**Angular gripper for round bars**

**Who needs it**
- Machine builders fit it to small handling arms that load bars into lathes and grinders.
- We supply it ready to bolt on: a pneumatic two-finger angular gripper with fingers and position sensing.

**Work**
- Round steel bars of 28 to 32 mm, up to 1.1 kg, held at the middle and carried level.
- Each finger swings through 23°. Open, the tips stand at least 55 mm apart.
- At 6 bar, both jaws together close with 6 N m and open with 3 N m.
- A full swing takes 0.03 s at most.
- The bar's position repeats within 0.1 mm.
- If the air fails, the jaws stay pressed shut without outside power.
- 2 million cycles between greasings.

**Supply and signals**
- Filtered air, 4 to 8 bar, from the host's 5/2 valve, through the adapter or through M5 hose fittings.
- 24 V DC signals must tell "open", "gripped" and "shut on nothing" apart.

**Size and mass**
- 375 g at most, complete.
- With the jaws in any position: 95 mm along the swing, 60 mm across it, 110 mm below the adapter.

**The host's adapter (x along the swing, origin on the centre line)**
- Four M4 screws at x ±12.5, y ±16.5 mm, entering 10 mm.
- Centring spigot of 20 mm, 2 mm long.
- 4 mm locating pin at x 14, y 11 mm.
- Air for opening at x -14.8, y 0; for closing at x -15.4, y 10.7 mm. Both are M5, sealed on the face.

**Surroundings**
- Dry machine hall with fine metal dust.

**Making**
- 1,000 a year, in a small machining shop that also grinds.
- No casting or forging tools; assembly is by hand.

# The design

**1. What the bar and the air ask for**

A 1.1 kg bar weighs 10.8 N. Lying level in vee notches, it tries to spread the jaws. With a 32 mm bar, each jaw sees 6.0 N sideways at 49 mm and 5.4 N downward at 15.5 mm, so 0.38 N m. The 3 N m that each jaw must close with is nearly eight times that. The parts must also stand 8 bar.

**2. One piston for both jaws**

Two cylinders, one for each jaw, would need bores of about 23 mm to match one of 33 mm. That makes a block some 56 mm long, with two sets of seals and still no link to keep the jaws in step. One central piston moves both jaws by the same crossbar, so the bar is centred.

A toggle would give its best force in the last degrees. Our bars stop the jaws 3 to 6° before that. A crossbar whose round ends work in open mouths in the jaws has a nearly constant lever, 10.7 to 11.2 mm.

**3. The adapter's screws set the bore**

Screws at y ±16.5 mm with 1.5 mm of metal outside their threads make the housing 40 mm wide. They lie 20.7 mm from the axis. A 33 mm bore leaves 2.2 mm beside them, and that is the bore I take.

- Closing area: π/4 × (33² - 7.98²) = 805 mm². At 6 bar this gives 483 N.
- With a lever of 10.7 mm and a stroke of 4.4 mm, each jaw swings 2 × atan(2.2/10.7) = 23.2°, from 3° past parallel to 20° open.
- A lever of 8.5 mm would shorten the stroke, but about 640 N × 8.5 mm is only 5.4 N m.

**4. A spring that closes, and what it takes from opening**

A check valve would trap air, but a leak would empty it. A compression spring round the rod needs nothing from outside. It has 2.4 mm wire, is 26.6 mm across, and has 2.25 active coils and a rate of 10.6 N/mm. It is 30.8 mm long free and 16.9 mm shut, so it presses with 147 N shut and 194 N open. Open, its wire carries about 980 N/mm² in shear, which calls for shot-peened valve-spring wire.

- Closing at 6 bar: 483 + 147 = 630 N with the jaws shut. The lowest moment over the travel is 6.9 N m for both jaws. With only 106 N from the spring it would be 6.4, and 5.9 after friction of 8%.
- Opening: 513 - 194 = 319 N at the end of travel. Times the shortest lever, 10.7 mm, that is 3.4 N m.
- Without air, on a 32 mm bar: 160 N × 10.8 mm / 2 = 0.86 N m for each jaw, 2.3 times what the heaviest bar asks.

The brief asks only half as much for opening, so the spring's share is affordable.

**5. A short housing with its joint at the piston**

The cylinder has a blind bore, and the body closes it from below. A lid on the base would instead have to carry the adapter and the ports. The body's spigot centres it in the bore, and a 3 mm dowel clocks it.

To save height, the piston is a cup over the spring, and the rod's bush sits in a boss inside the spring. A rod in one piece with the cup could not be ground, as no wheel fits inside. The rod is therefore separate: hardened stainless steel, 7.98 mm, seated in an 8 H7 socket and held by a countersunk M4.

A PTFE guide ring keeps the piston's metal 0.15 mm off the bore. The rod runs in a sintered bronze bush, with a quad ring above it and a wiper below against dust. The crossbar's sides run 0.125 mm from each cheek and stop the piston turning beyond about 1°.

**6. Jaws that come out sideways**

Each jaw turns on a hardened 6 mm pin through both cheeks. Crossbar and jaws are 16MnCr5, case-hardened where they rub. At 8 bar the piston gives 790 N, so a pin carries about 430 N. Taken as one central load across the 12 mm slot, that bends the pin with 75 N/mm² at its grease groove.

The mouths are open toward the middle, so a jaw slides out once its pin is drawn. Bronze shims, sorted for thickness, set the side play. Their seats are open outward, so they slide in beside the fitted jaw.

**7. Fingers for a bar**

The notch is 22 mm long. Its upper flank stands at 60° to level, its lower one at 45°, on a lip that reaches 3 mm further in. With 60° below as well, the heaviest 32 mm bar would spread each jaw with 0.62 N m, and the spring alone would hold it only 1.4 times over. The finger's back leaves over 8 mm of steel behind the R5 root. Two M4 screws clamp the finger, a dowel locates it across, and a shoulder locates it along. At 8 bar each notch presses with 92 N.

**8. Telling "gripped" from "shut on nothing"**

A magnet in the piston would need room in a rim already full of guide ring and seal. Instead, a steel cam on the crossbar passes through a window in the back cheek and past two bought inductive switches with a 0.5 mm gap. Each is on for the last 0.3 mm of its end of the stroke. A 28 mm bar stops the piston 0.6 mm from shut, so both are off, which means "gripped".

**9. Air paths**

Direct port A opens into the recess over the piston. Port B runs down a 1.5 mm drilling and enters below the seal's lowest position. No air drilling crosses the housing joint. The M5 hose ports in the left face are plugged until used. Opening takes 855 mm² × 4.4 mm = 3.8 cm³.

**Making, at 1,000 a year**

- Cylinder, body and switch holder: 7075-T6, milled from bar and hard-anodised, with threads and fits masked. The holder's sleeves are broached square.
- Piston: 7075-T6, turned, with its pocket milled, then anodised.
- Rod and pins: turned, hardened, centreless ground.
- Crossbar and jaws: milled soft, case-hardened, ground. The crossbar's round ends are finished before hardening.
- Fingers of 42CrMo4 and cam of C45: milled and blackened.
- Shims: turned from phosphor bronze.
- Bought: seals, bush, guide ring, screws, dowels, plugs and switches. The spring is coiled from valve-spring wire with ground ends, then shot-peened.

**Assembly and service**

1. Join piston and rod with sealant, fit the rings, and slide them into the greased bore with the spring.
2. Press bush and dowel into the body; add seals and wiper. Clamp the body home against the spring and fit four M4 screws.
3. Screw on the crossbar at 3 N m, with air on B to hold the piston. Fit the cam through its window.
4. Slide in each jaw, then its shims and pin; lock the pin with a set screw.
5. Fit plugs, name plate, fingers and holder. Slide each switch until it comes on at its end of the stroke and 0.3 mm further, then clamp it.

The pins draw out to the back beside the switches, so a jaw can be changed with the sensing in place.

**Check against the brief**

- Bars of 28 to 32 mm: met; the notches hold about 24 to 35 mm.
- 1.1 kg carried level: met at 6 bar, nearly eight times over; about six times at 4 bar.
- Air of 4 to 8 bar: at 4 bar the piston still opens, with 342 - 194 = 148 N before friction. For 8 bar only the pins are worked out; the piston's web, the rod's screws, the crossbar, the jaws, the fingers and the housing joint must follow before release.
- Swing of 23°: met, 23.2°. Tips 55 mm apart: met, 58 mm.
- Closing 6 N m: 6.9 N m before friction, about 6.4 after an assumed 8%. Not shown yet: it bears friction of up to 13% (1 - 6 / 6.9), which must be measured before release.
- Opening 3 N m: 3.4 N m before friction, about 3.1 after an assumed 8% (319 N × 10.7 mm × 0.92). Too close to call met: there is room for friction of up to 12% (1 - 3 / 3.4), and for less if the spring is stronger than reckoned; both are to be tested.
- Swing in 0.03 s: to be tested.
- Repeatability of 0.1 mm: to be tested. The closing force takes up the play in one direction.
- Shut without air: met, 2.3 times over with the heaviest 32 mm bar carried level.
- 2 million cycles between greasings, and dust: to be tested.
- Three signals: met on paper, with 0.3 mm of stroke between "shut on nothing" and a 28 mm bar; the switches' hysteresis is to be tested. Both are also off while the jaws move, so the host must wait out the swing.
- 375 g: 335 g estimated; to be weighed.
- Envelope: met, 84 × 55 × 101 mm.
- Adapter and air connections: met; the room for cable sockets behind the adapter is to be checked.

**Weak spots: the upright bar lies outside the brief, the others stay open**

- Without air, the spring's factor of 2.3 holds for a level bar and an arm at rest. A hard jolt can use it up, so the host must stop and keep people clear. Its builder has yet to confirm that it can.
- An upright bar is held by friction alone. With 65 N a finger, friction of 0.1 and a factor of 2, it may weigh 0.8 kg.
- The ends of the stroke have no cushioning; the host must throttle the exhaust if the fingers strike hard. That slows the swing, so the 0.03 s must be tested with the throttle set.
- The higher switch plug ends 1.8 mm below the base plane, the other 9.8 mm, so the cable sockets rise behind the adapter. The brief doesn't give its outline, so their room must be checked with the host's builder before release.

design.py (build123d, millimetres) builds the pieces and their assembly, and ends with product, the parts list, where each made piece names the folder of its shop programs. Its other words: bodies: what moves as one, the first standing still; joins: how the copies of a body hold; joints: a tree, each at 0 in the pose drawn; flexible: thin and springy; stops: copies that meet at the end of a range; loops: pins that close a linkage; springs: their two ends; cables: drawn only; order: each copy with the way it comes from, and how far; show: about six seconds of the product at work; stands: false if it is held, hung or bolted down; mounted: what a wall, door or bench holds; along: threaded on before the wire is fixed; part_of: the larger machine; carries: the load of its use; yearly: how many are made in a year; spec: the ratings, loads, sizes and flows of such a product; drives: what moves each axis; tools: tool points with their payload. Part 1 of 2:

FILE: design.py
"""Pneumatic two-finger angular gripper, size 40, with a closing spring."""
from math import atan, cos, degrees, pi, radians, sin, sqrt, tan

from build123d import *


# Threads: pitch and tap drill, ISO 261
PITCH = {2.5: 0.45, 3: 0.5, 4: 0.7, 5: 0.8}
TAP_DRILL = {size: size - pitch for size, pitch in PITCH.items()}
EDGE = 0.3  # broken edges and the mouths of small holes
LEAD_IN = 0.5  # where a pin enters
REAM_STOCK, REAM_RUN = 0.2, 0.6  # a blind dowel hole is drilled so much smaller and deeper

# Housing
BASE_Z = 100.6
HOUSING, CORNER = 40, 2
CYLINDER_H, FLANGE_H, BODY_H = 20.5, 7, 23.5
FORK_W, FORK_CHAMFER = 25, 1
SLOT_W, SLOT_DEPTH = 12, 19
SCREW_X, SCREW_Y, M4_CLEAR = 12.5, 16.5, 4.5
SCALLOP_W, SCALLOP_DEPTH, SCALLOP_Y = 8, 4, 16.7
PLATE_L, PLATE_W, PLATE_T, PLATE_Z, PLATE_PLAY = 25, 9.5, 0.5, 11, 0.4
PIVOT_X, PIVOT_DROP, PIVOT_D = 15.5, 16.5, 6
SET_SCREW_SINK = 0.6
SIGHT_D, SIGHT_UP = 4, 3.7
SIGHT_SINK, SIGHT_SINK_ANGLE = 0.6, 60
SPARE_X = (-8.7, 5.6)  # two M3 in the back cheek's end stay free for a workpiece stop
SPARE_THREAD, SPARE_DRILL = 4.5, 5.5
CLOCK_D, CLOCK_L = 3, 6  # ISO 2338 dowels that clock the body and locate the fingers
CLOCK_AT, CLOCK_IN_BODY, CLOCK_IN_CYLINDER = (17, 11), 3, 3.5  # 3 H7 in both; the body fits one way round only

# Base face
HOUSING_THREAD, MOUNT_THREAD = 8.5, 11.2  # both ends of four M4 holes; the adapter's screws go in 10
CENTRING_D, CENTRING_DEPTH = 20, 2.5  # 20 H7 for the adapter's spigot
DOWEL_D, DOWEL_L, DOWEL_DEPTH, DOWEL_AT = 4, 8, 4.2, (14, 11)  # 4 H7 for an ISO 2338 pin

# Air: A opens, B shuts. Each has an M5 hose port in the left face and an M5 direct port in the base.
AIR_D = 1.5
HOSE_A, HOSE_B = (-12, 14.5), (12, 4.1)  # y and height over the joint
HOSE_THREAD, HOSE_DRILL = 4.7, 5.9
AIR_B_Z = 2.8  # B enters under the lowest place of the piston's seal
AIR_END_X = -8.5  # both cross drillings end inside the bore
DIRECT_A, DIRECT_B = (-14.8, 0), (-15.4, 10.7)
DIRECT_THREAD, DIRECT_DRILL = 4, 5.2
RISER_AT = (-14.8, 11.2)  # the drilling from direct port B down to hose port B
PORT_RING, PORT_SEAT_D, PORT_SEAT_DEPTH = (5.5, 1), 7.5, 0.8  # O-ring bore and cord; the adapter squeezes it 20%
PLUG_D, PLUG_H, PLUG_L = 8, 2, 4  # the short stud of M5 air fittings; 8 bar pushes on it with 16 N
PLUG_SEAL_D, PLUG_SEAL_T, PLUG_SEAL_GAP = 7.8, 0.6, 0.5  # its sealing ring, free and squeezed

# Cylinder, piston and seals
BORE_D, FLOOR_T, STROKE, BORE_LEAD_IN = 33, 6, 4.4, 0.4
RECESS_D, RECESS_H = 30, 1.5  # in the floor, for the piston's crown; direct port A opens into it
CROWN_D, CROWN_H, PAD_D, PAD_H = 29.6, 1.4, 16, 0.4  # the pad keeps the crown open to the air
PISTON_D, PISTON_LAND = 32.7, 0.8  # the metal stays 0.15 off the bore
GUIDE_GROOVE_W, GUIDE_W, GUIDE_T, GUIDE_SLIT = 2.5, 2.4, 1.55, 1.5  # ISO 10766 guide ring 2.5 x 1.55
GUIDE_COAT_ROOM = 0.05  # off its groove's diameter, so that the gland keeps its depth once bore and piston are anodised
ROD_D, ROD_HOLE = 7.98, 8.3  # the ground rod touches only bush, seal and wiper
HUB_D, WEB_ROOT_R = 19, 0.5  # the piston's web bends both ways in each cycle, so its hub is wide and both roots are rounded
BUSH_BORE, BUSH_SEAT_D, BUSH_L, BUSH_TIGHT = 8, 12, 6, 0.03  # ISO 2795 bush, pressed into 12 H7 on a sizing pin
ROD_LEAD_IN, ROD_LEAD_IN_L = 0.3, 0.5  # 30 degrees, for the quad ring and the wiper
ROD_THREAD, ROD_DRILL = 9.4, 11  # for the crossbar's screw
ROD_TOP_THREAD, ROD_TOP_DRILL = 7, 8.2  # for the piston's screw; both holes are blind, so no air gets through
ROD_COUNTERBORE_D, ROD_COUNTERBORE_DEPTH = 4.2, 2.5  # clears the thread's run-out under the head of the piston's screw
SOCKET_D, PISTON_SOCKET, BAR_SOCKET = 8, 1, 1.8  # 8 H7 in piston and crossbar; each end of the rod bears on a socket's floor
M4_SINK_D = 8.96  # the head of an ISO 10642 M4
PISTON_HOLE, PISTON_SCREW_L, PISTON_SCREW_SUNK = 5, 8, 0.1
SPIGOT_D, SPIGOT_H = 32.93, 2.2  # anodising of spigot and bore takes 0.05 of the play
BOSS_D, BOSS_LAND, BOSS_LIP = 19, 0.6, 0.7  # under and over the rod's quad ring
QUAD_CORD, QUAD_GLAND, QUAD_GROOVE_W = 1.78, 1.55, 2  # AS568 -025 and -011 quad rings, squeezed 13%
JOINT_RING, JOINT_GLAND, JOINT_GROOVE_D = (34, 1), 0.8, 36  # a face seal round the spigot, squeezed 20%
RELIEF_D = 13.5  # down both cheeks, so that the bush, the wiper and their seats can be reached
WIPER_D, WIPER_HEEL, WIPER_H, THROAT_D, THROAT_H = 14, 2.6, 5, 12.4, 1  # the heel snaps in behind the throat
SPRING_D, SPRING_WIRE, SPRING_COILS, SPRING_FREE = 26.6, 2.4, 2.25, 30.8  # 147 N shut, 194 N open; with ground ends it is solid 2.3 past open
SPRING_SEAT_D, PISTON_WEB, BODY_SEAT_DEPTH = 27.6, 1.7, 3  # the coils grow 0.4 as they are squeezed

# Crossbar
LEVER = 10.7  # from a pivot to the middle of the crossbar's end
MOUTH_W = 4
KNUCKLE_D = 3.95
BAR_HUB_W, BAR_TOP, BAR_UNDER = 10, 8, 1.6
BAR_W = 11.75  # its ground sides run clear of the cheeks, and keep the piston from turning
BAR_RELIEF_R, BAR_RELIEF_ANGLE = 0.8, 29  # room for the jaws' upper lips
BAR_ROOT_R, BAR_EAVE_Z, BAR_EAVE_ANGLE = 1.4, 5.7, 30
BAR_HOLE, BAR_SCREW_L = 4.2, 16

# Control cam: a T whose post is keyed to the crossbar and passes through a window in the back cheek
CAM_T, CAM_POST_W, CAM_L, CAM_BAR, CAM_ROOT_R, CAM_CORNER_R = 4.2, 5, 18, 2.5, 2.2, 0.5
CAM_UP, CAM_KEY_W, CAM_KEY_DEPTH = 4.2, 4.35, 0.6  # its groove in the crossbar, over the knuckles; the screw clamps it before the switches are set
CAM_HOLE, CAM_SCREW_L = 2.6, 20  # for an ISO 4762 M2.5
WINDOW_W, WINDOW_R, WINDOW_PLAY = 8.4, 1.6, 0.3

# Switches: upright behind the housing, sensing faces toward the cam. Each slides along the stroke on a seat that fixes its gap.
SWITCH_W, SWITCH_L, SWITCH_SPOT, SWITCH_X, SWITCH_GAP = 6, 24, 3, 6, 0.5  # the sensing face's middle is 3 from the tip
SWITCH_PLUG_D, SWITCH_PLUG_L = 5, 6  # M5, IEC 61076-2-105
SWITCH_STAND_OFF = 3  # three ranges of free air between a sensing face and the flange
SWITCH_BAND = 0.3  # as set here, each switch is on over this much of its end of the stroke
HOLDER_L, HOLDER_H, HOLDER_WALL, HOLDER_POCKET, HOLDER_DROP = 21.2, 5.6, 2.8, 6.1, 3  # its middle lies 3 under the joint
TONGUE_W, TONGUE_H, KEYWAY_W, KEYWAY_DEPTH = 5.92, 0.5, 6, 0.6  # clocks the holder on the flange
HOLDER_HOLE, HOLDER_SCREW_L, HOLDER_THREAD, HOLDER_DRILL = 2.9, 16, 4.2, 4.9  # for an ISO 4762 M2.5

# Jaws and fingers: about the pivot, jaw parallel, x outward and z toward the base
SHUT_ANGLE = 3
JAW_W, JAW_T, JAW_HEEL, JAW_L, JAW_ROOT_R = 9.9, 4.5, 9, 25.5, 2.2
ARM_UNDER, ARM_FLAT, ARM_TIP_UNDER = 5.5, 5.5, 3.4
ARM_R = 12.5  # the mouth's flanks run 0.9 past the knuckle's farthest contact
ARM_TIP_OVER, ARM_SHOULDER, MOUTH_ROOT = 5.2, 3, 10  # the mouth's root holds grease
JAW_CORNER_R = 0.4
FINGER_SCREWS = (9.5, 21.5)
JAW_SINK, JAW_SINK_ANGLE = 0.6, 120  # shallow, to leave 4 of thread
FINGER_W, FINGER_TOP, FINGER_L, FINGER_BACK, FINGER_KNEE, FINGER_TIP_X = 10, 1.5, 62, 14, 38.5, 5
NOSE_X, NOSE_TOP, NOSE_ROOT_R = -5, 36, 3.2
NOTCH_AT, NOTCH_RISE, NOTCH_UPPER, NOTCH_LOWER, NOTCH_R = 50.5, 12, 60, 45, 5  # flanks by their angles to level; the lower is flatter, so that the spring alone holds the bar
LIP_X, GRIP_AT = -8, 48  # the lower flank's lip, and the bar's axis, which lies 2.5 over the notch's root
FINGER_EDGE, FINGER_CORNER_R, COUNTERBORE_D, COUNTERBORE_DEPTH = 0.5, 0.7, 8, 4
CLOCK_IN_JAW, FINGER_SLOT_W, FINGER_SLOT_L, FINGER_SLOT_DEPTH = 2.5, 3.05, 4, 4  # the dowel locates a finger across, its shoulder along
PIN_D, PIN_DIMPLE_D, PIN_DIMPLE_DEPTH = 5.97, 2.3, 0.15
PIN_FLAT_DEPTH, PIN_FLAT_W = 0.4, 4
PIN_GROOVE_D, PIN_GROOVE_W = 5.6, 1.5  # holds grease in the middle of the jaw's bore
SHIM_D, SHIM_BORE, SHIM_T = 7.7, 6.1, 1.5  # sorted by thickness, for 0.05 to 0.1 of side play
SHIM_SEAT_D, SHIM_SEAT_DEPTH = 7.8, 0.5  # open outward: each shim slides in beside the fitted jaw, and the round end stops it on the pin's axis
M4_L, SET_SCREW_L = 10, 4

# Worked out
JOINT_Z = BASE_Z - CYLINDER_H
PIVOT_Z = JOINT_Z - PIVOT_DROP
FORK_END_Z = JOINT_Z - BODY_H
BORE_DEPTH = CYLINDER_H - FLOOR_T
RECESS_TOP = BORE_DEPTH + RECESS_H
PISTON_Z = JOINT_Z + RECESS_TOP
SLOT_FLOOR = SLOT_DEPTH - BODY_H
WIPER_BACK = SLOT_FLOOR + THROAT_H + WIPER_HEEL
BUSH_TOP = WIPER_BACK + BUSH_L
ROD_GROOVE_Z = BUSH_TOP + BOSS_LAND
BOSS_H = ROD_GROOVE_Z + QUAD_GROOVE_W + BOSS_LIP
CHEEK_Y = (FORK_W + SLOT_W) / 4
SCREW_PLACES = [(sx * SCREW_X, sy * SCREW_Y) for sx, sy in ((1, 1), (-1, 1), (-1, -1), (1, -1))]
KNUCKLE_X, BAR_Z = PIVOT_X - LEVER, PIVOT_Z + STROKE / 2
HALF_SWING = degrees(atan(STROKE / 2 / LEVER))
MOUTH_ANGLE = HALF_SWING - SHUT_ANGLE
RIM_TOP = PAD_H + CROWN_H
GUIDE_TOP = RIM_TOP + PISTON_LAND
SEAL_TOP = GUIDE_TOP + GUIDE_GROOVE_W + PISTON_LAND
RIM_END = SEAL_TOP + QUAD_GROOVE_W + PISTON_LAND
HUB_END = RECESS_TOP - BOSS_H - STROKE
ROD_Z = PISTON_Z - HUB_END + PISTON_SOCKET
ROD_L = ROD_Z - (BAR_Z + BAR_TOP - BAR_SOCKET)
PISTON_GROOVE_D, ROD_GROOVE_D = BORE_D - 2 * QUAD_GLAND, BUSH_BORE + 2 * QUAD_GLAND
GUIDE_GROOVE_D = BORE_D - 2 * GUIDE_T - GUIDE_COAT_ROOM
SPRING_L = RECESS_TOP - PAD_H - PISTON_WEB + BODY_SEAT_DEPTH
SWITCH_Y = HOUSING / 2 + SWITCH_STAND_OFF
CAM_Z, CAM_FOOT_Y, CAM_FACE_Y = BAR_Z + CAM_UP, BAR_W / 2 - CAM_KEY_DEPTH, SWITCH_Y - SWITCH_GAP
WINDOW_H, WINDOW_UP = CAM_T + STROKE + 2 * WINDOW_PLAY, CAM_Z - STROKE / 2 - FORK_END_Z
SWITCHES = [(-SWITCH_X, CAM_Z + CAM_T / 2 - SWITCH_BAND), (SWITCH_X, CAM_Z - STROKE - CAM_T / 2 + SWITCH_BAND)]  # shut, then open
HOLDER_T, HOLDER_Z = SWITCH_STAND_OFF + HOLDER_POCKET + HOLDER_WALL, JOINT_Z - HOLDER_DROP
FINGER_DOWEL = sum(FINGER_SCREWS) / 2
FINGER_END = FINGER_TOP + FINGER_L
NOTCH_X = NOSE_X + NOTCH_RISE / tan(radians(NOTCH_UPPER))
NOTCH_FLOOR_X = NOTCH_X - NOTCH_R * (1 / sin(radians((NOTCH_UPPER + NOTCH_LOWER) / 2)) - 1)
LIP_TOP = NOTCH_AT + (NOTCH_X - LIP_X) * tan(radians(NOTCH_LOWER))


class ChamferedHole(BasePartObject):
    """A flat-bottomed hole whose mouth is chamfered by the given width."""

    def __init__(self, diameter, depth, width=EDGE, angle=90):
        r, drop = diameter / 2, width / tan(radians(angle / 2))
        section = Wire.make_polygon([(0, 0, width), (r + width, 0, width), (r + width, 0, 0), (r, 0, -drop), (r, 0, -depth), (0, 0, -depth)])
        super().__init__(Solid.revolve(Face(section), 360, Axis.Z), mode=Mode.SUBTRACT)


class DowelHole(BasePartObject):
    """A blind hole that is drilled flat, chamfered, and reamed to H7 over the given depth."""

    def __init__(self, diameter, depth):
        r, drilled, floor = diameter / 2, (diameter - REAM_STOCK) / 2, -depth - REAM_RUN
        section = Wire.make_polygon([(0, 0, 0), (r + EDGE, 0, 0), (r, 0, -EDGE), (r, 0, -depth), (drilled, 0, -depth), (drilled, 0, floor), (0, 0, floor)])
        super().__init__(Solid.revolve(Face(section), 360, Axis.Z), mode=Mode.SUBTRACT)


def disc(diameter):
    with BuildSketch() as outline:
        Circle(diameter / 2)
    return outline.sketch


def housing_outline():
    with BuildSketch() as outline:
        Rectangle(HOUSING, HOUSING)
        chamfer(outline.vertices(), CORNER)
    return outline.sketch


def fork_outline():
    with BuildSketch() as outline:
        Rectangle(HOUSING, FORK_W)
        chamfer(outline.vertices(), EDGE)
    return outline.sketch


def make_cylinder():
    """Origin: the middle of the joint face; the base is on top."""
    base, left = Plane.XY.offset(CYLINDER_H), Plane((-HOUSING / 2, 0, 0), x_dir=(0, -1, 0), z_dir=(-1, 0, 0))
    joint, front = Plane((0, 0, 0), x_dir=(1, 0, 0), z_dir=(0, 0, -1)), Plane.XZ.offset(HOUSING / 2)
    with BuildPart() as cylinder:
        extrude(housing_outline(), CYLINDER_H)
        chamfer(cylinder.edges().group_by(Axis.Z)[0] + cylinder.edges().group_by(Axis.Z)[-1], EDGE)
        with Locations(joint):
            ChamferedHole(BORE_D, BORE_DEPTH, BORE_LEAD_IN, 60)
            Hole(RECESS_D / 2, RECESS_TOP)
            with Locations((CLOCK_AT[0], -CLOCK_AT[1])):
                DowelHole(CLOCK_D, CLOCK_IN_CYLINDER)
            with Locations(*SCREW_PLACES):
                Hole(TAP_DRILL[4] / 2)
                ChamferedHole(4, HOUSING_THREAD)
        with Locations(base):
            ChamferedHole(CENTRING_D, CENTRING_DEPTH)
            with Locations(*SCREW_PLACES):
                ChamferedHole(4, MOUNT_THREAD, EDGE / 2)
            with Locations(DOWEL_AT):
                DowelHole(DOWEL_D, DOWEL_DEPTH)
            with Locations(DIRECT_A, DIRECT_B):
                CounterBoreHole(2.5, PORT_SEAT_D / 2, PORT_SEAT_DEPTH, DIRECT_THREAD)
                Hole(TAP_DRILL[5] / 2, DIRECT_DRILL)
            with Locations(RISER_AT):
                Hole(AIR_D / 2, CYLINDER_H - HOSE_B[1])
        with Locations(left):
            with Locations(*[(-y, z) for y, z in (HOSE_A, HOSE_B)]):
                ChamferedHole(5, HOSE_THREAD)
                Hole(TAP_DRILL[5] / 2, HOSE_DRILL)
            with Locations((-HOSE_A[0], HOSE_A[1]), (-HOSE_B[0], AIR_B_Z)):
                Hole(AIR_D / 2, HOUSING / 2 + AIR_END_X)
        with BuildSketch(front):
            with Locations((0, PLATE_Z)):
                SlotOverall(PLATE_L + PLATE_PLAY, PLATE_W + PLATE_PLAY)
        extrude(amount=-PLATE_T, mode=Mode.SUBTRACT)
    return cylinder.part


def make_body():
    """Origin: the middle of the joint face; the fork hangs below."""
    fork_end = Plane((0, 0, -BODY_H), x_dir=(1, 0, 0), z_dir=(0, 0, -1))
    back = Plane((0, FORK_W / 2, -BODY_H), x_dir=(-1, 0, 0), z_dir=(0, 1, 0))
    with BuildPart() as body:
        extrude(fork_outline(), -BODY_H)
        chamfer(body.edges().group_by(Axis.Z)[0].filter_by(Axis.X), EDGE)
        with BuildSketch(Plane.XZ):
            with Locations((-HOUSING / 2, -BODY_H), (HOUSING / 2, -BODY_H)):
                RegularPolygon(FORK_CHAMFER, 4)
        extrude(amount=FORK_W, both=True, mode=Mode.SUBTRACT)
        extrude(housing_outline(), -FLANGE_H)
        chamfer(body.edges().group_by(Axis.Z)[-1], EDGE)
        chamfer([e for e in body.edges().filter_by_position(Axis.Z, -FLANGE_H, -FLANGE_H) if abs(e.center().Y) > HOUSING / 2 - CORNER], EDGE)
        # The spigot centres the body in the bore, the dowel clocks it, and the joint's O-ring lies round the spigot.
        Hole(JOINT_GROOVE_D / 2, JOINT_GLAND)
        with Locations(CLOCK_AT):
            DowelHole(CLOCK_D, CLOCK_IN_BODY)
        with BuildSketch(Plane.XY.offset(-JOINT_GLAND)):
            Circle(SPIGOT_D / 2)
        extrude(amount=JOINT_GLAND + SPIGOT_H)
        chamfer(body.edges().group_by(Axis.Z)[-1], EDGE)
        with Locations((0, 0, SPIGOT_H)):
            ChamferedHole(SPRING_SEAT_D, SPIGOT_H + BODY_SEAT_DEPTH)
        # The boss stands inside the spring. It holds the rod's bush and quad ring, and stops the piston.
        with BuildSketch(Plane.XY.offset(-BODY_SEAT_DEPTH)):
            Circle(BOSS_D / 2)
        extrude(amount=BODY_SEAT_DEPTH + BOSS_H)
        chamfer(body.edges().group_by(Axis.Z)[-1], EDGE)
        with Locations((0, 0, BOSS_H)):
            ChamferedHole(ROD_HOLE, BODY_H, EDGE / 2)
        with BuildSketch(Plane.XY.offset(ROD_GROOVE_Z)):
            Circle(ROD_GROOVE_D / 2)
        extrude(amount=QUAD_GROOVE_W, mode=Mode.SUBTRACT)
        # Jaw slot, a round relief in each cheek, the wiper's throat and groove, and the bush's seat.
        with BuildSketch(fork_end):
            Rectangle(HOUSING, SLOT_W)
        extrude(amount=-SLOT_DEPTH, mode=Mode.SUBTRACT)
        with BuildSketch(Plane.YZ):
            with Locations((-SLOT_W / 2, -BODY_H), (SLOT_W / 2, -BODY_H)):
                RegularPolygon(EDGE, 4)
        extrude(amount=HOUSING, both=True, mode=Mode.SUBTRACT)
        with Locations(fork_end):
            ChamferedHole(RELIEF_D, SLOT_DEPTH)
        with Locations(fork_end.offset(-SLOT_DEPTH)):
            ChamferedHole(THROAT_D, THROAT_H)
        with BuildSketch(Plane.XY.offset(WIPER_BACK)):
            Circle(WIPER_D / 2)
        extrude(amount=-WIPER_HEEL, mode=Mode.SUBTRACT)
        with Locations(fork_end.offset(-BODY_H - WIPER_BACK)):
            ChamferedHole(BUSH_SEAT_D, BUSH_L)
        # The screw heads lie flush in scallops that are open to the front and the back.
        with BuildSketch(Plane.XY.offset(-FLANGE_H)):
            with GridLocations(2 * SCREW_X, 2 * SCALLOP_Y + SCALLOP_W, 2, 2):
                SlotCenterToCenter(SCALLOP_W, SCALLOP_W, rotation=90)
        extrude(amount=SCALLOP_DEPTH, mode=Mode.SUBTRACT)
        with Locations(*SCREW_PLACES):
            Hole(M4_CLEAR / 2, FLANGE_H)
        with Locations(back):
            with Locations(*[(x, BODY_H - PIVOT_DROP) for x in (-PIVOT_X, PIVOT_X)]):
                ChamferedHole(PIVOT_D, FORK_W)
            with Locations((0, SIGHT_UP)):
                ChamferedHole(SIGHT_D, FORK_W / 2, SIGHT_SINK, SIGHT_SINK_ANGLE)
        # The cam's window, and the keyway and thread for the switch holder.
        with BuildSketch(back):
            with Locations((0, WINDOW_UP)):
                RectangleRounded(WINDOW_W, WINDOW_H, WINDOW_R)
        extrude(amount=-FORK_W / 2, mode=Mode.SUBTRACT)
        with Locations((0, HOUSING / 2, 0)):
            Box(KEYWAY_W, 2 * KEYWAY_DEPTH, 2 * FLANGE_H, mode=Mode.SUBTRACT)
        with Locations(Plane((0, HOUSING / 2 - KEYWAY_DEPTH, -HOLDER_DROP), z_dir=(0, 1, 0))):
            ChamferedHole(2.5, HOLDER_THREAD, EDGE / 2)
            Hole(TAP_DRILL[2.5] / 2, HOLDER_DRILL)
        with Locations(fork_end):
            with Locations((-PIVOT_X, CHEEK_Y), (PIVOT_X, CHEEK_Y)):
                ChamferedHole(3, BODY_H - PIVOT_DROP, SET_SCREW_SINK)
            with Locations(*[(x, -CHEEK_Y) for x in SPARE_X]):
                ChamferedHole(3, SPARE_THREAD, SET_SCREW_SINK)
                Hole(TAP_DRILL[3] / 2, SPARE_DRILL)
    return body.part


def make_piston():
    """A cup over the spring, with the guide ring above the quad ring. Origin: the pad that lands on the cylinder floor."""
    with BuildPart() as piston:
        for diameter, start, end in ((PAD_D, 0, PAD_H), (CROWN_D, PAD_H, RIM_TOP), (PISTON_D, RIM_TOP, RIM_END)):
            with BuildSketch(Plane.XY.offset(-start)):
                Circle(diameter / 2)
            extrude(amount=start - end)
        chamfer([e for e in piston.edges().filter_by(GeomType.CIRCLE) if e.radius > RECESS_D / 2], EDGE)
        for top, width, diameter in ((GUIDE_TOP, GUIDE_GROOVE_W, GUIDE_GROOVE_D), (SEAL_TOP, QUAD_GROOVE_W, PISTON_GROOVE_D)):
            with BuildSketch(Plane.XY.offset(-top)):
                Circle(BORE_D / 2)
                Circle(diameter / 2, mode=Mode.SUBTRACT)
            extrude(amount=-width, mode=Mode.SUBTRACT)
        with Locations(Plane((0, 0, -RIM_END), z_dir=(0, 0, -1))):
            ChamferedHole(SPRING_SEAT_D, RIM_END - PAD_H - PISTON_WEB)
        with BuildSketch(Plane.XY.offset(-HUB_END)):
            Circle(HUB_D / 2)
        extrude(amount=HUB_END - PAD_H)
        fillet([e for e in piston.edges().filter_by(GeomType.CIRCLE) if abs(e.arc_center.Z + PAD_H + PISTON_WEB) < 0.01], WEB_ROOT_R)
        with Locations(Plane((0, 0, -HUB_END), z_dir=(0, 0, -1))):
            ChamferedHole(SOCKET_D, PISTON_SOCKET, EDGE / 2)
        CounterSinkHole(PISTON_HOLE / 2, M4_SINK_D / 2 + PISTON_SCREW_SUNK, HUB_END, 90)
    return piston.part


def make_piston_rod():
    """Origin: the end that sits in the piston; it points down."""
    with BuildPart() as rod:
        extrude(disc(ROD_D), -ROD_L)
        chamfer(rod.edges().group_by(Axis.Z)[-1], EDGE / 2)
        end_face = rod.faces().sort_by(Axis.Z)[0]
        chamfer(end_face.edges(), ROD_LEAD_IN, ROD_LEAD_IN_L, reference=end_face)
        ChamferedHole(4, ROD_TOP_THREAD, (PISTON_HOLE - 4) / 2)
        CounterBoreHole(TAP_DRILL[4] / 2, ROD_COUNTERBORE_D / 2, ROD_COUNTERBORE_DEPTH, ROD_TOP_DRILL)
        with Locations(Plane((0, 0, -ROD_L), z_dir=(0, 0, -1))):
            ChamferedHole(4, ROD_THREAD, EDGE / 2)
            Hole(TAP_DRILL[4] / 2, ROD_DRILL)
    return rod.part


def relief_centre():
    """Middle of the hollow between the right knuckle and the neck."""
    return Vector(KNUCKLE_X, 0) + Vector(0, KNUCKLE_D / 2 + BAR_RELIEF_R).rotate(Axis.Z, BAR_RELIEF_ANGLE)


def crossbar_outline():
    """Two round knuckles, a neck between the jaws' upper lips, and a hub for the rod."""
    r, knuckle, over = KNUCKLE_D / 2, Vector(KNUCKLE_X, 0), relief_centre()
    under = Vector(KNUCKLE_X - sqrt((r + BAR_ROOT_R) ** 2 - (BAR_UNDER + BAR_ROOT_R) ** 2), -BAR_UNDER - BAR_ROOT_R)
    meets_over, meets_under = (knuckle + (centre - knuckle).normalized() * r for centre in (over, under))
    neck = over.X - BAR_RELIEF_R
    throat = Vector(neck, BAR_EAVE_Z - (BAR_HUB_W / 2 - neck) * tan(radians(BAR_EAVE_ANGLE)))
    with BuildSketch() as outline:
        with BuildLine():
            Line((0, -BAR_UNDER), (under.X, -BAR_UNDER))
            RadiusArc((under.X, -BAR_UNDER), meets_under, BAR_ROOT_R)
            ThreePointArc(meets_under, (KNUCKLE_X + r, 0), meets_over)
            RadiusArc(meets_over, (neck, over.Y), BAR_RELIEF_R)
            Polyline((neck, over.Y), throat, (BAR_HUB_W / 2, BAR_EAVE_Z), (BAR_HUB_W / 2, BAR_TOP), (0, BAR_TOP))
            mirror(about=Plane.YZ)
        make_face()
        fillet([outline.vertices().sort_by_distance((side * throat.X, throat.Y, 0))[0] for side in (-1, 1)], BAR_ROOT_R)
    return outline.sketch


def make_crossbar():
    """Origin: on the rod's axis, midway between the knuckles."""
    with BuildPart() as crossbar:
        extrude(Plane.XZ * crossbar_outline(), BAR_W / 2, both=True)
        chamfer(crossbar.edges().group_by(Axis.Z)[-1].filter_by(Axis.X), LEAD_IN)
        with Locations((0, 0, BAR_TOP)):
            ChamferedHole(SOCKET_D, BAR_SOCKET, EDGE / 2)
        with Locations(Plane((0, 0, -BAR_UNDER), z_dir=(0, 0, -1))):
            CounterSinkHole(BAR_HOLE / 2, M4_SINK_D / 2, BAR_TOP + BAR_UNDER, 90)
            Cone(M4_SINK_D / 2, M4_SINK_D / 2 + 1, 1, align=(Align.CENTER, Align.CENTER, Align.MIN), mode=Mode.SUBTRACT)
        with Locations((0, BAR_W / 2, CAM_UP)):
            Box(2 * BAR_HUB_W, 2 * CAM_KEY_DEPTH, CAM_KEY_W, mode=Mode.SUBTRACT)
        with Locations(Plane((0, CAM_FOOT_Y, CAM_UP), z_dir=(0, 1, 0))):
            ChamferedHole(2.5, CAM_FOOT_Y, EDGE / 2)
    return crossbar.part


def cam_outline():
    under_bar = CAM_FACE_Y - CAM_FOOT_Y - CAM_BAR
    with BuildSketch() as outline:
        Rectangle(CAM_POST_W, under_bar, align=(Align.CENTER, Align.MIN))
        with Locations((0, under_bar)):
            RectangleRounded(CAM_L, CAM_BAR, CAM_CORNER_R, align=(Align.CENTER, Align.MIN))
        fillet([outline.vertices().sort_by_distance((side * CAM_POST_W / 2, under_bar, 0))[0] for side in (-1, 1)], CAM_ROOT_R)
    return outline.sketch


def make_control_cam():
    """Its bar passes both switches. Origin: the foot of its post, on the screw's axis."""
    with BuildPart() as cam:
        extrude(cam_outline(), CAM_T / 2, both=True)
        with Locations(Plane.XZ):
            Hole(CAM_HOLE / 2)
    return cam.part


def holder_outline():
    with BuildSketch() as outline:
        RectangleRounded(HOLDER_L, HOLDER_H, LEAD_IN)
    return outline.sketch


def make_switch_holder():
    """Two square sleeves; a set screw presses each switch onto its seat. Origin: on the flange's back face, on the screw's axis."""
    with BuildPart() as holder:
        extrude(Plane.XZ * holder_outline(), -HOLDER_T)
        chamfer(holder.edges().group_by(Axis.Y)[-1], EDGE)
        Box(TONGUE_W, 2 * TONGUE_H, HOLDER_H)
        with Locations(*[(x, SWITCH_STAND_OFF + HOLDER_POCKET / 2) for x, _ in SWITCHES]):
            Box(HOLDER_POCKET, HOLDER_POCKET, HOLDER_H, mode=Mode.SUBTRACT)
        with Locations(Plane((0, HOLDER_T, 0), x_dir=(1, 0, 0), z_dir=(0, 1, 0))):
            Hole(HOLDER_HOLE / 2)
            with Locations(*[(x, 0) for x, _ in SWITCHES]):
                ChamferedHole(3, HOLDER_WALL + 1, EDGE / 2)
    return holder.part


def jaw_outline(mouth_w=MOUTH_W):
    """A heel round the pivot, a tang for the finger, and an arm with an open mouth for the crossbar."""
    lip_under, lip_over = ((-sqrt(ARM_R**2 - z**2), z) for z in (-ARM_TIP_UNDER, ARM_TIP_OVER))
    with BuildSketch() as outline:
        with BuildLine():
            Polyline(lip_under, (-ARM_FLAT, -ARM_UNDER), (0, -ARM_UNDER), (0, -JAW_L), (JAW_T, -JAW_L), (JAW_T, JAW_HEEL), (-ARM_SHOULDER, JAW_HEEL), lip_over)
            ThreePointArc(lip_over, (-ARM_R, 0), lip_under)
        make_face()
        with Locations(Rot(Z=-MOUTH_ANGLE) * Pos(-MOUTH_ROOT - ARM_R / 2, 0)):
            SlotCenterToCenter(ARM_R, mouth_w, mode=Mode.SUBTRACT)
        root = outline.vertices().sort_by_distance((0, -ARM_UNDER, 0))[0]
        corners = [v for v in outline.vertices() if v != root and abs(Vector(v).length - sqrt(MOUTH_ROOT**2 + (mouth_w / 2) ** 2)) > 0.01]
        fillet(corners, JAW_CORNER_R)
        fillet(outline.vertices().sort_by_distance((0, -ARM_UNDER, 0))[0], JAW_ROOT_R)
    return outline.sketch


def make_base_jaw():
    """Origin: the middle of the pivot bore."""
    with BuildPart() as jaw:
        extrude(Plane.XZ * jaw_outline(), JAW_W / 2, both=True)
        chamfer(jaw.edges().group_by(Axis.Y)[0] + jaw.edges().group_by(Axis.Y)[-1], EDGE)
        for side in (-1, 1):
            face = Plane((0, side * JAW_W / 2, 0), x_dir=(1, 0, 0), z_dir=(0, side, 0))
            with BuildSketch(face):
                with Locations((JAW_T, 0)):
                    SlotCenterToCenter(2 * JAW_T, SHIM_SEAT_D)
            extrude(amount=-SHIM_SEAT_DEPTH, mode=Mode.SUBTRACT)
            with Locations(face.offset(-SHIM_SEAT_DEPTH)):
                ChamferedHole(PIVOT_D, JAW_W, EDGE / 2)
        with Locations(Plane((JAW_T, 0, -FINGER_DOWEL), z_dir=(1, 0, 0))):
            DowelHole(CLOCK_D, CLOCK_IN_JAW)
        for down in FINGER_SCREWS:
            with Locations(Plane((JAW_T, 0, -down), z_dir=(1, 0, 0))):
                ChamferedHole(4, JAW_T, EDGE / 2)
            with Locations(Plane((0, 0, -down), z_dir=(-1, 0, 0))):
                ChamferedHole(4, JAW_T, JAW_SINK, JAW_SINK_ANGLE)
    return jaw.part


def finger_outline():
    """The finger before its seat is cut: a nose with a vee notch for round work."""
    root, notch = (0, -NOSE_TOP, 0), (NOTCH_X, -NOTCH_AT, 0)
    with BuildSketch() as outline:
        Polygon((0, -FINGER_TOP), root, (NOSE_X, -NOSE_TOP), (NOSE_X, NOTCH_RISE - NOTCH_AT), notch, (LIP_X, -LIP_TOP), (LIP_X, -FINGER_END),
                (FINGER_TIP_X, -FINGER_END), (FINGER_BACK, -FINGER_KNEE), (FINGER_BACK, -FINGER_TOP), align=None)
        fillet([v for v in outline.vertices() if min((Vector(v) - Vector(p)).length for p in (root, notch)) > 0.01], FINGER_CORNER_R)
        fillet(outline.vertices().sort_by_distance(root)[0], NOSE_ROOT_R)
        fillet(outline.vertices().sort_by_distance(notch)[0], NOTCH_R)
    return outline.sketch


def make_top_finger():
    """Origin: the pivot of its jaw."""
    with BuildPart() as finger:
        extrude(Plane.XZ * finger_outline(), FINGER_W / 2, both=True)
        chamfer(finger.edges().group_by(Axis.Y)[0] + finger.edges().group_by(Axis.Y)[-1], FINGER_EDGE)
        # The seat bears on the jaw's outer face, and its shoulder on the jaw's end.
        Box(2 * JAW_T, FINGER_W, 2 * JAW_L, mode=Mode.SUBTRACT)
        with BuildSketch(Plane.YZ.offset(JAW_T)):
            with Locations((0, -FINGER_DOWEL)):
                SlotOverall(FINGER_SLOT_L, FINGER_SLOT_W, rotation=90)
        extrude(amount=FINGER_SLOT_DEPTH, mode=Mode.SUBTRACT)
        with Locations(*[Plane((FINGER_BACK, 0, -down), z_dir=(1, 0, 0)) for down in FINGER_SCREWS]):
            Hole(M4_CLEAR / 2, FINGER_BACK)
            ChamferedHole(COUNTERBORE_D, COUNTERBORE_DEPTH, EDGE / 2)
    return finger.part


def make_pivot_pin():
    """Along z from its front end; the flat for the set screw faces +y."""
    with BuildPart() as pin:
        extrude(disc(PIN_D), FORK_W)
        chamfer(pin.edges().filter_by(GeomType.CIRCLE), LEAD_IN)
        Hole(PIN_DIMPLE_D / 2, PIN_DIMPLE_DEPTH)
        with BuildSketch(Plane.XY.offset(FORK_W / 2)):
            Circle(PIVOT_D / 2)
            Circle(PIN_GROOVE_D / 2, mode=Mode.SUBTRACT)
        extrude(amount=PIN_GROOVE_W / 2, both=True, mode=Mode.SUBTRACT)
        with Locations((0, PIN_D / 2, FORK_W / 2 - CHEEK_Y)):
            Box(PIN_D, 2 * PIN_FLAT_DEPTH, PIN_FLAT_W, mode=Mode.SUBTRACT)
    return pin.part


def make_ring(outer, inner, height):
    with BuildPart() as ring:
        with BuildSketch():
            Circle(outer / 2)
            Circle(inner / 2, mode=Mode.SUBTRACT)
        extrude(amount=height)
    return ring.part


def make_shim():
    return make_ring(SHIM_D, SHIM_BORE, SHIM_T)


def make_spring():
    return make_ring(SPRING_D, SPRING_D - 2 * SPRING_WIRE, SPRING_L)


def make_name_plate():
    with BuildPart() as plate:
        with BuildSketch():
            SlotOverall(PLATE_L, PLATE_W)
        extrude(amount=PLATE_T)
    return plate.part


# Bought parts

def hexagon(across_flats, z):
    with BuildSketch(Plane.XY.offset(z)) as socket:
        RegularPolygon(across_flats / 2, 6, major_radius=False)
    return socket.sketch


def make_socket_screw(size, length, head_d, head_h, key):
    """ISO 4762, and the blanking screw of the same form."""
    with BuildPart() as screw:
        extrude(disc(head_d), head_h)
        chamfer(screw.edges().group_by(Axis.Z)[-1], 0.1 * size)
        extrude(disc(size), -length)
        chamfer(screw.edges().group_by(Axis.Z)[0], 0.12 * size)
        extrude(hexagon(key, head_h), -0.55 * head_h, mode=Mode.SUBTRACT)
    return screw.part


def make_countersunk_screw(length):
    """ISO 10642 M4."""
    with BuildPart() as screw:
        extrude(disc(4), -length)
        chamfer(screw.edges().group_by(Axis.Z)[0], 0.4)
        Cone(2, M4_SINK_D / 2, M4_SINK_D / 2 - 2, align=(Align.CENTER, Align.CENTER, Align.MAX))
        extrude(hexagon(2.5, 0), -1.75, mode=Mode.SUBTRACT)
    return screw.part


def make_set_screw(length):
    """ISO 4026 M3."""
    with BuildPart() as screw:
        extrude(disc(3), -length)
        chamfer(screw.edges().group_by(Axis.Z)[0], 0.36)
        extrude(hexagon(1.5, 0), -1.6, mode=Mode.SUBTRACT)
    return screw.part


def make_dowel(diameter, length):
    """ISO 2338."""
    with BuildPart() as pin:
        extrude(disc(diameter), length)
        chamfer(pin.edges().filter_by(GeomType.CIRCLE), 0.1 * diameter)
    return pin.part


def make_rod_bush():
    with BuildPart() as bush:
        extrude(disc(BUSH_SEAT_D + BUSH_TIGHT), BUSH_L)
        Hole(BUSH_BORE / 2)
        chamfer(bush.edges().filter_by(GeomType.CIRCLE), 0.2)
    return bush.part


def make_guide_ring():
    """Slit, so that it springs into its groove and lets the air reach the quad ring."""
    with BuildPart() as ring:
        with BuildSketch():
            Circle(GUIDE_GROOVE_D / 2 + GUIDE_T)
            Circle(GUIDE_GROOVE_D / 2, mode=Mode.SUBTRACT)
            Rectangle(GUIDE_SLIT, BORE_D, align=(Align.CENTER, Align.MIN), mode=Mode.SUBTRACT)
        extrude(amount=GUIDE_W / 2, both=True)
    return ring.part


def make_o_ring(bore, cord):
    with BuildPart() as ring:
        Torus((bore + cord) / 2, cord / 2)
    return ring.part


def make_quad_ring(mean_d):
    """Four lobes, with a hollow between each two."""
    with BuildPart() as ring:
        with BuildSketch(Plane.XZ):
            with Locations((mean_d / 2, 0)):
                RectangleRounded(QUAD_CORD, QUAD_CORD, 0.2 * QUAD_CORD)
                with PolarLocations(0.7 * QUAD_CORD, 4):
                    Circle(0.3 * QUAD_CORD, mode=Mode.SUBTRACT)
        revolve(axis=Axis.Z)
    return ring.part


def make_wiper():
    """Origin: its back, on the floor of its groove; the lip points down the rod."""
    rod, heel, neck = ROD_D / 2, WIPER_D / 2, THROAT_D / 2 - 0.3
    with BuildPart() as wiper:
        with BuildSketch(Plane.XZ):
            Polygon((rod + 0.4, 0), (rod + 0.4, -WIPER_HEEL), (rod - 0.15, -WIPER_H), (rod + 0.4, -WIPER_H), (neck, -WIPER_HEEL - THROAT_H), (neck, -WIPER_HEEL), (heel, -WIPER_HEEL), (heel, -EDGE), (heel - EDGE, 0), align=None)
        revolve(axis=Axis.Z)
    return wiper.part


def make_proximity_switch():
    """A square barrel with a keyed M5 plug of three pins on top. Origin: the middle of its sensing face, which looks toward -y."""
    top = Plane((0, SWITCH_W / 2, SWITCH_L - SWITCH_SPOT))
    with BuildPart() as switch:
        with BuildSketch(top):
            Rectangle(SWITCH_W, SWITCH_W)
        extrude(amount=-SWITCH_L)
        chamfer(switch.edges(), EDGE)
        extrude(top * disc(SWITCH_PLUG_D), SWITCH_PLUG_L)
        with BuildSketch(top.offset(SWITCH_PLUG_L)):
            Circle(1.8)
            with PolarLocations(0.9, 3, angular_range=270):
                Circle(0.25, mode=Mode.SUBTRACT)
            with Locations((0, -1.8)):
                Rectangle(0.8, 1, mode=Mode.SUBTRACT)
        extrude(amount=-4, mode=Mode.SUBTRACT)
    return switch.part

# Where things stand
SIDES = (0, 180)  # the right jaw, then the left
JAW_PLACES = [Rot(Z=turn) * Pos(PIVOT_X, 0, PIVOT_Z) * Rot(Y=SHUT_ANGLE) for turn in SIDES]
UPSIDE_DOWN, BACKWARD = Rot(X=180), Rot(X=-90)
PIN_FLAT_Z, SHIM_Y = PIVOT_Z - PIN_D / 2 + PIN_FLAT_DEPTH, JAW_W / 2 - SHIM_SEAT_DEPTH

if __name__ == "__main__":
    jaw, finger, pin, shim = make_base_jaw(), make_top_finger(), make_pivot_pin(), make_shim()
    cap_screw, set_screw = make_socket_screw(4, M4_L, 7, 4, 3), make_set_screw(SET_SCREW_L)
    blanking_screw, port_ring = make_socket_screw(5, PLUG_L, PLUG_D, PLUG_H, 2.5), make_o_ring(*PORT_RING)
    switch, plug_seal, dowel = make_proximity_switch(), make_ring(PLUG_SEAL_D, 5, PLUG_SEAL_T), make_dowel(CLOCK_D, CLOCK_L)
    assembly = Compound(children=[
        Pos(0, 0, JOINT_Z) * make_cylinder(),  # Cylinder-1
        Pos(0, 0, JOINT_Z) * make_body(),  # Body-1
        Pos(0, 0, PISTON_Z) * make_piston(),  # Piston-1
        Pos(0, 0, ROD_Z) * make_piston_rod(),  # Piston rod-1
        Pos(0, 0, PISTON_Z - PISTON_SCREW_SUNK) * make_countersunk_screw(PISTON_SCREW_L),  # Piston screw-1
        Pos(0, 0, JOINT_Z - BODY_SEAT_DEPTH) * make_spring(),  # Spring-1
        Pos(0, 0, BAR_Z) * make_crossbar(),  # Crossbar-1
        Pos(0, CAM_FOOT_Y, CAM_Z) * make_control_cam(),  # Control cam-1
        Pos(0, CAM_FACE_Y, CAM_Z) * BACKWARD * make_socket_screw(2.5, CAM_SCREW_L, 4.5, 2.5, 2),  # Cam screw-1
        Pos(0, 0, BAR_Z - BAR_UNDER) * UPSIDE_DOWN * make_countersunk_screw(BAR_SCREW_L),  # Crossbar screw-1
        *[place * jaw for place in JAW_PLACES],  # Base jaw
        *[place * finger for place in JAW_PLACES],  # Top finger
        *[place * Pos(FINGER_BACK - COUNTERBORE_DEPTH, 0, -down) * Rot(Y=90) * cap_screw for place in JAW_PLACES for down in FINGER_SCREWS],  # Finger screw
        *[Pos(x, -FORK_W / 2, PIVOT_Z) * BACKWARD * pin for x in (PIVOT_X, -PIVOT_X)],  # Pivot pin
        *[Pos(x, y, PIVOT_Z) * BACKWARD * shim for x in (PIVOT_X, -PIVOT_X) for y in (-SHIM_Y - SHIM_T, SHIM_Y)],  # Shim
        *[place * Pos(JAW_T - CLOCK_IN_JAW, 0, -FINGER_DOWEL) * Rot(Y=90) * dowel for place in JAW_PLACES],  # Finger dowel
        Pos(*CLOCK_AT, JOINT_Z - CLOCK_IN_BODY) * dowel,  # Housing dowel-1
        *[Pos(x, -CHEEK_Y, PIN_FLAT_Z - SET_SCREW_L) * UPSIDE_DOWN * set_screw for x in (PIVOT_X, -PIVOT_X)],  # Pin set screw
        *[Pos(x, y, JOINT_Z - FLANGE_H + SCALLOP_DEPTH) * UPSIDE_DOWN * cap_screw for x, y in SCREW_PLACES],  # Housing screw
        Pos(0, 0, PISTON_Z - GUIDE_TOP - GUIDE_GROOVE_W / 2) * make_guide_ring(),  # Guide ring-1
        Pos(0, 0, PISTON_Z - SEAL_TOP - QUAD_GROOVE_W / 2) * make_quad_ring(BORE_D - QUAD_GLAND),  # Piston quad ring-1
        Pos(0, 0, JOINT_Z + ROD_GROOVE_Z + QUAD_GROOVE_W / 2) * make_quad_ring(BUSH_BORE + QUAD_GLAND),  # Rod quad ring-1
        Pos(0, 0, JOINT_Z + WIPER_BACK) * make_rod_bush(),  # Rod bush-1
        Pos(0, 0, JOINT_Z + WIPER_BACK) * make_wiper(),  # Wiper-1
        Pos(0, 0, JOINT_Z - JOINT_GLAND / 2) * make_o_ring(*JOINT_RING),  # Housing O-ring-1
        *[Pos(x, y, BASE_Z - PORT_SEAT_DEPTH + PORT_RING[1] / 2) * port_ring for x, y in (DIRECT_A, DIRECT_B)],  # Port O-ring
        *[Pos(-HOUSING / 2 - PLUG_SEAL_GAP, y, JOINT_Z + z) * Rot(Y=-90) * blanking_screw for y, z in (HOSE_A, HOSE_B)],  # Blanking screw
        *[Pos(-HOUSING / 2, y, JOINT_Z + z) * Rot(Y=-90) * plug_seal for y, z in (HOSE_A, HOSE_B)],  # Sealing ring
        Pos(*DOWEL_AT, BASE_Z - DOWEL_DEPTH) * make_dowel(DOWEL_D, DOWEL_L),  # Locating pin-1
        Pos(0, PLATE_T - HOUSING / 2, JOINT_Z + PLATE_Z) * Rot(X=90) * make_name_plate(),  # Name plate-1
        Pos(0, HOUSING / 2, HOLDER_Z) * make_switch_holder(),  # Switch holder-1
        Pos(0, HOUSING / 2 + HOLDER_T, HOLDER_Z) * BACKWARD * make_socket_screw(2.5, HOLDER_SCREW_L, 4.5, 2.5, 2),  # Holder screw-1
        *[Pos(x, SWITCH_Y, z) * switch for x, z in SWITCHES],  # Proximity switch
        *[Pos(x, SWITCH_Y + SWITCH_W + SET_SCREW_L, HOLDER_Z) * BACKWARD * set_screw for x, _ in SWITCHES],  # Short clamp screw
    ])

# Forces at 0.6 MPa (6 bar), and at the highest supply of 0.8
SPRING_RATE = 81500 * SPRING_WIRE**4 / (8 * (SPRING_D - SPRING_WIRE) ** 3 * SPRING_COILS)
SPRING_SHUT = SPRING_RATE * (SPRING_FREE - SPRING_L)
RING_AREA = pi / 4 * (BORE_D**2 - ROD_D**2)
RATED, PEAK = (round(pressure * RING_AREA + SPRING_SHUT) for pressure in (0.6, 0.8))  # 631 N: with the jaws parallel 7.0 N m on both together, 6.4 after greased friction
OPENING = round(0.6 * pi / 4 * BORE_D**2)
JAW_MOMENT, OPENING_MOMENT = 3000, 3000
GRIP_FORCE = round(PEAK * LEVER / cos(radians(HALF_SWING)) ** 2 / 2 / GRIP_AT)  # on each notch, at 8 bar
MOUTH_WAYS = [[side * cos(radians(HALF_SWING)), 0, -sin(radians(HALF_SWING))] for side in (1, -1)]
FINGER_WAYS = [[side * cos(radians(SHUT_ANGLE)), 0, -sin(radians(SHUT_ANGLE))] for side in (1, -1)]
GRIP_POINT = [0, 0, PIVOT_Z - GRIP_AT]
UP, DOWN, FRONT, BACK = [0, 0, 1], [0, 0, -1], [0, -1, 0], [0, 1, 0]
HARD_ANODISED = "#9c9470 anodised aluminium"


def copies(name, *numbers):
    return [f"{name}-{n}" for n in numbers]


product = {
    "name": "Pneumatic two-finger angular gripper, size 40",
    "yearly": 1000,
    "pieces": {
        "Cylinder": {"folder": "cylinder", "material": "aluminium 7075-T6", "finish": HARD_ANODISED},
        "Body": {"folder": "body", "material": "aluminium 7075-T6", "finish": HARD_ANODISED},
        "Piston": {"folder": "piston", "material": "aluminium 7075-T6", "finish": "anodised aluminium"},
        "Piston rod": {"folder": "piston_rod", "material": "stainless steel 420", "finish": "stainless steel"},
        "Spring": {"folder": "spring", "material": "spring steel", "finish": "blackened steel"},
        "Crossbar": {"folder": "crossbar", "material": "case-hardening steel 16MnCr5", "finish": "blackened steel"},
        "Control cam": {"folder": "control_cam", "material": "steel C45", "finish": "blackened steel"},
        "Base jaw": {"folder": "base_jaw", "material": "case-hardening steel 16MnCr5", "finish": "blackened steel"},
        "Top finger": {"folder": "top_finger", "material": "alloy steel 42CrMo4", "finish": "blackened steel"},
        "Pivot pin": {"folder": "pivot_pin", "material": "bearing steel 100Cr6", "finish": "#6b7078 steel"},
        "Shim": {"folder": "shim", "material": "phosphor bronze", "finish": "bronze"},
        "Switch holder": {"folder": "switch_holder", "material": "aluminium 7075-T6", "finish": HARD_ANODISED},
        "Name plate": {"folder": "name_plate", "material": "PET", "finish": "#1c62dc plastic"},
        "Housing screw": {"bought": f"ISO4762 M4x{M4_L}", "finish": "blackened steel"},
        "Finger screw": {"bought": f"ISO4762 M4x{M4_L}", "finish": "#6b7078 steel"},
        "Piston screw": {"bought": f"ISO10642 M4x{PISTON_SCREW_L}", "finish": "zinc steel"},
        "Crossbar screw": {"bought": f"ISO10642 M4x{BAR_SCREW_L}", "finish": "blackened steel"},
        "Pin set screw": {"bought": f"ISO4026 M3x{SET_SCREW_L}", "finish": "blackened steel"},
        "Cam screw": {"bought": f"ISO4762 M2.5x{CAM_SCREW_L}", "finish": "blackened steel"},
        "Holder screw": {"bought": f"ISO4762 M2.5x{HOLDER_SCREW_L}", "finish": "blackened steel"},
        "Short clamp screw": {"bought": f"ISO4026 M3x{SET_SCREW_L}", "finish": "blackened steel"},
        "Locating pin": {"bought": f"ISO2338 {DOWEL_D}x{DOWEL_L}"},
        "Housing dowel": {"bought": f"ISO2338 {CLOCK_D}x{CLOCK_L}"},
        "Finger dowel": {"bought": f"ISO2338 {CLOCK_D}x{CLOCK_L}"},
        "Rod bush": {"bought": "plain bush ISO 2795 8 x 12 x 6, oil-filled sintered bronze", "material": "sintered bronze", "finish": "bronze", "grams": 2.5},
        "Guide ring": {"bought": "slit piston guide ring 33 x 2.5 x 1.55, bronze-filled PTFE", "material": "PTFE", "finish": "#6b5a40 plastic", "grams": 1.1, "flexible": True},
        "Housing O-ring": {"bought": "ORING {}x{}".format(*JOINT_RING), "material": "rubber NBR"},
        "Port O-ring": {"bought": "ORING {}x{}".format(*PORT_RING), "material": "rubber NBR"},
        "Piston quad ring": {"bought": "quad ring seal 29.87 x 1.78, NBR 70", "material": "rubber NBR", "finish": "black rubber", "grams": 0.3},
        "Rod quad ring": {"bought": "quad ring seal 7.66 x 1.78, NBR 70", "material": "rubber NBR", "finish": "black rubber", "grams": 0.1},
        "Wiper": {"bought": "snap-in rod wiper 8 x 14 x 2.6/5, polyurethane", "material": "TPU", "finish": "#3f8f6b plastic", "grams": 0.3},
        "Blanking screw": {"bought": "blanking screw M5, nickel-plated brass", "material": "brass C360", "finish": "#e4e6e8 steel", "grams": 1.5,
                           "threads": [{"male": True, "d": 5, "pitch": PITCH[5], "from": [0, 0, 0], "to": [0, 0, -PLUG_L]}]},
        "Sealing ring": {"bought": "flat sealing ring for M5 air fittings, 5 x 7.8 x 0.6, NBR", "material": "rubber NBR", "finish": "#d8d8d2 plastic", "grams": 0.03},
        "Proximity switch": {"bought": "inductive proximity sensor 6 x 6 x 30 with M5 plug, side face, flush, 24 V DC, PNP normally open, 1 mm", "material": "brass C360", "finish": "#e4e6e8 steel", "grams": 4},
    },
    "bodies": {
        "housing": ["Cylinder-1", "Body-1"],
        "piston": ["Piston-1", "Piston rod-1", "Piston screw-1", "Guide ring-1", "Piston quad ring-1", "Crossbar-1", "Crossbar screw-1", "Control cam-1", "Cam screw-1"],
        "right jaw": ["Base jaw-1", "Top finger-1", "Finger dowel-1", *copies("Finger screw", 1, 2), *copies("Shim", 1, 2)],
        "left jaw": ["Base jaw-2", "Top finger-2", "Finger dowel-2", *copies("Finger screw", 3, 4), *copies("Shim", 3, 4)],
    },
    # Housing, piston, crossbar, cam, holder, finger and pin screws get medium-strength threadlocker, which is not listed as a join
    # The locating pin (m6 in H7) and the two port rings are put in by hand; the host's adapter plate shuts them in
    "joins": [["Name plate-1", "Cylinder-1", "glue"], ["Rod bush-1", "Body-1", "press"], ["Housing dowel-1", "Body-1", "press"],
              *[[f"Finger dowel-{n}", f"Base jaw-{n}", "press"] for n in (1, 2)], *[[copy, "Cylinder-1", "rests"] for copy in ("Locating pin-1", *copies("Port O-ring", 1, 2))]],
    "joints": [
        {"name": "piston", "type": "slide", "on": "housing", "moves": "piston", "at": [0, 0, PISTON_Z], "axis": DOWN, "range": [0, STROKE]},
        {"name": "right jaw", "type": "hinge", "on": "housing", "moves": "right jaw", "at": [PIVOT_X, 0, PIVOT_Z], "axis": [0, -1, 0], "range": [0, 2 * HALF_SWING]},
        {"name": "left jaw", "type": "hinge", "on": "housing", "moves": "left jaw", "at": [-PIVOT_X, 0, PIVOT_Z], "axis": BACK, "range": [0, 2 * HALF_SWING]},
    ],
    "loops": [
        {"between": ["right jaw", "piston"], "type": "slot", "at": [KNUCKLE_X, 0, BAR_Z], "axis": BACK, "along": MOUTH_WAYS[0]},
        {"between": ["left jaw", "piston"], "type": "slot", "at": [-KNUCKLE_X, 0, BAR_Z], "axis": BACK, "along": MOUTH_WAYS[1]},
    ],
    "stops": [{"joint": "piston", "at": 0, "between": ["Piston-1", "Cylinder-1"]}, {"joint": "piston", "at": STROKE, "between": ["Piston-1", "Body-1"]}],
    "springs": [{"copy": "Spring-1", "from": ["housing", [0, 0, JOINT_Z - BODY_SEAT_DEPTH]], "to": ["piston", [0, 0, PISTON_Z - PAD_H - PISTON_WEB]]}],
    "drives": [{"joint": "piston", "by": ["Cylinder-1", "Piston-1"], "rated": RATED, "peak": PEAK, "speed": 290}],
    "tools": [{"on": "Top finger-1", "at": GRIP_POINT, "payload_kg": 1.1}],
    # Air: 4 to 8 bar from the host's 5/2 valve, through the two direct ports; its rest position feeds B, so a stop leaves the jaws shut.
    # 24 V DC, 0.2 A at most for each switch, from the host's cable on the switch's own M5 plug: 1 brown plus, 3 blue minus, 4 black to an input.
    # The first switch reports "shut on nothing", the second "open"; after closing on a bar of 27 mm or more both are off, which reads "gripped".
    "cables": [],
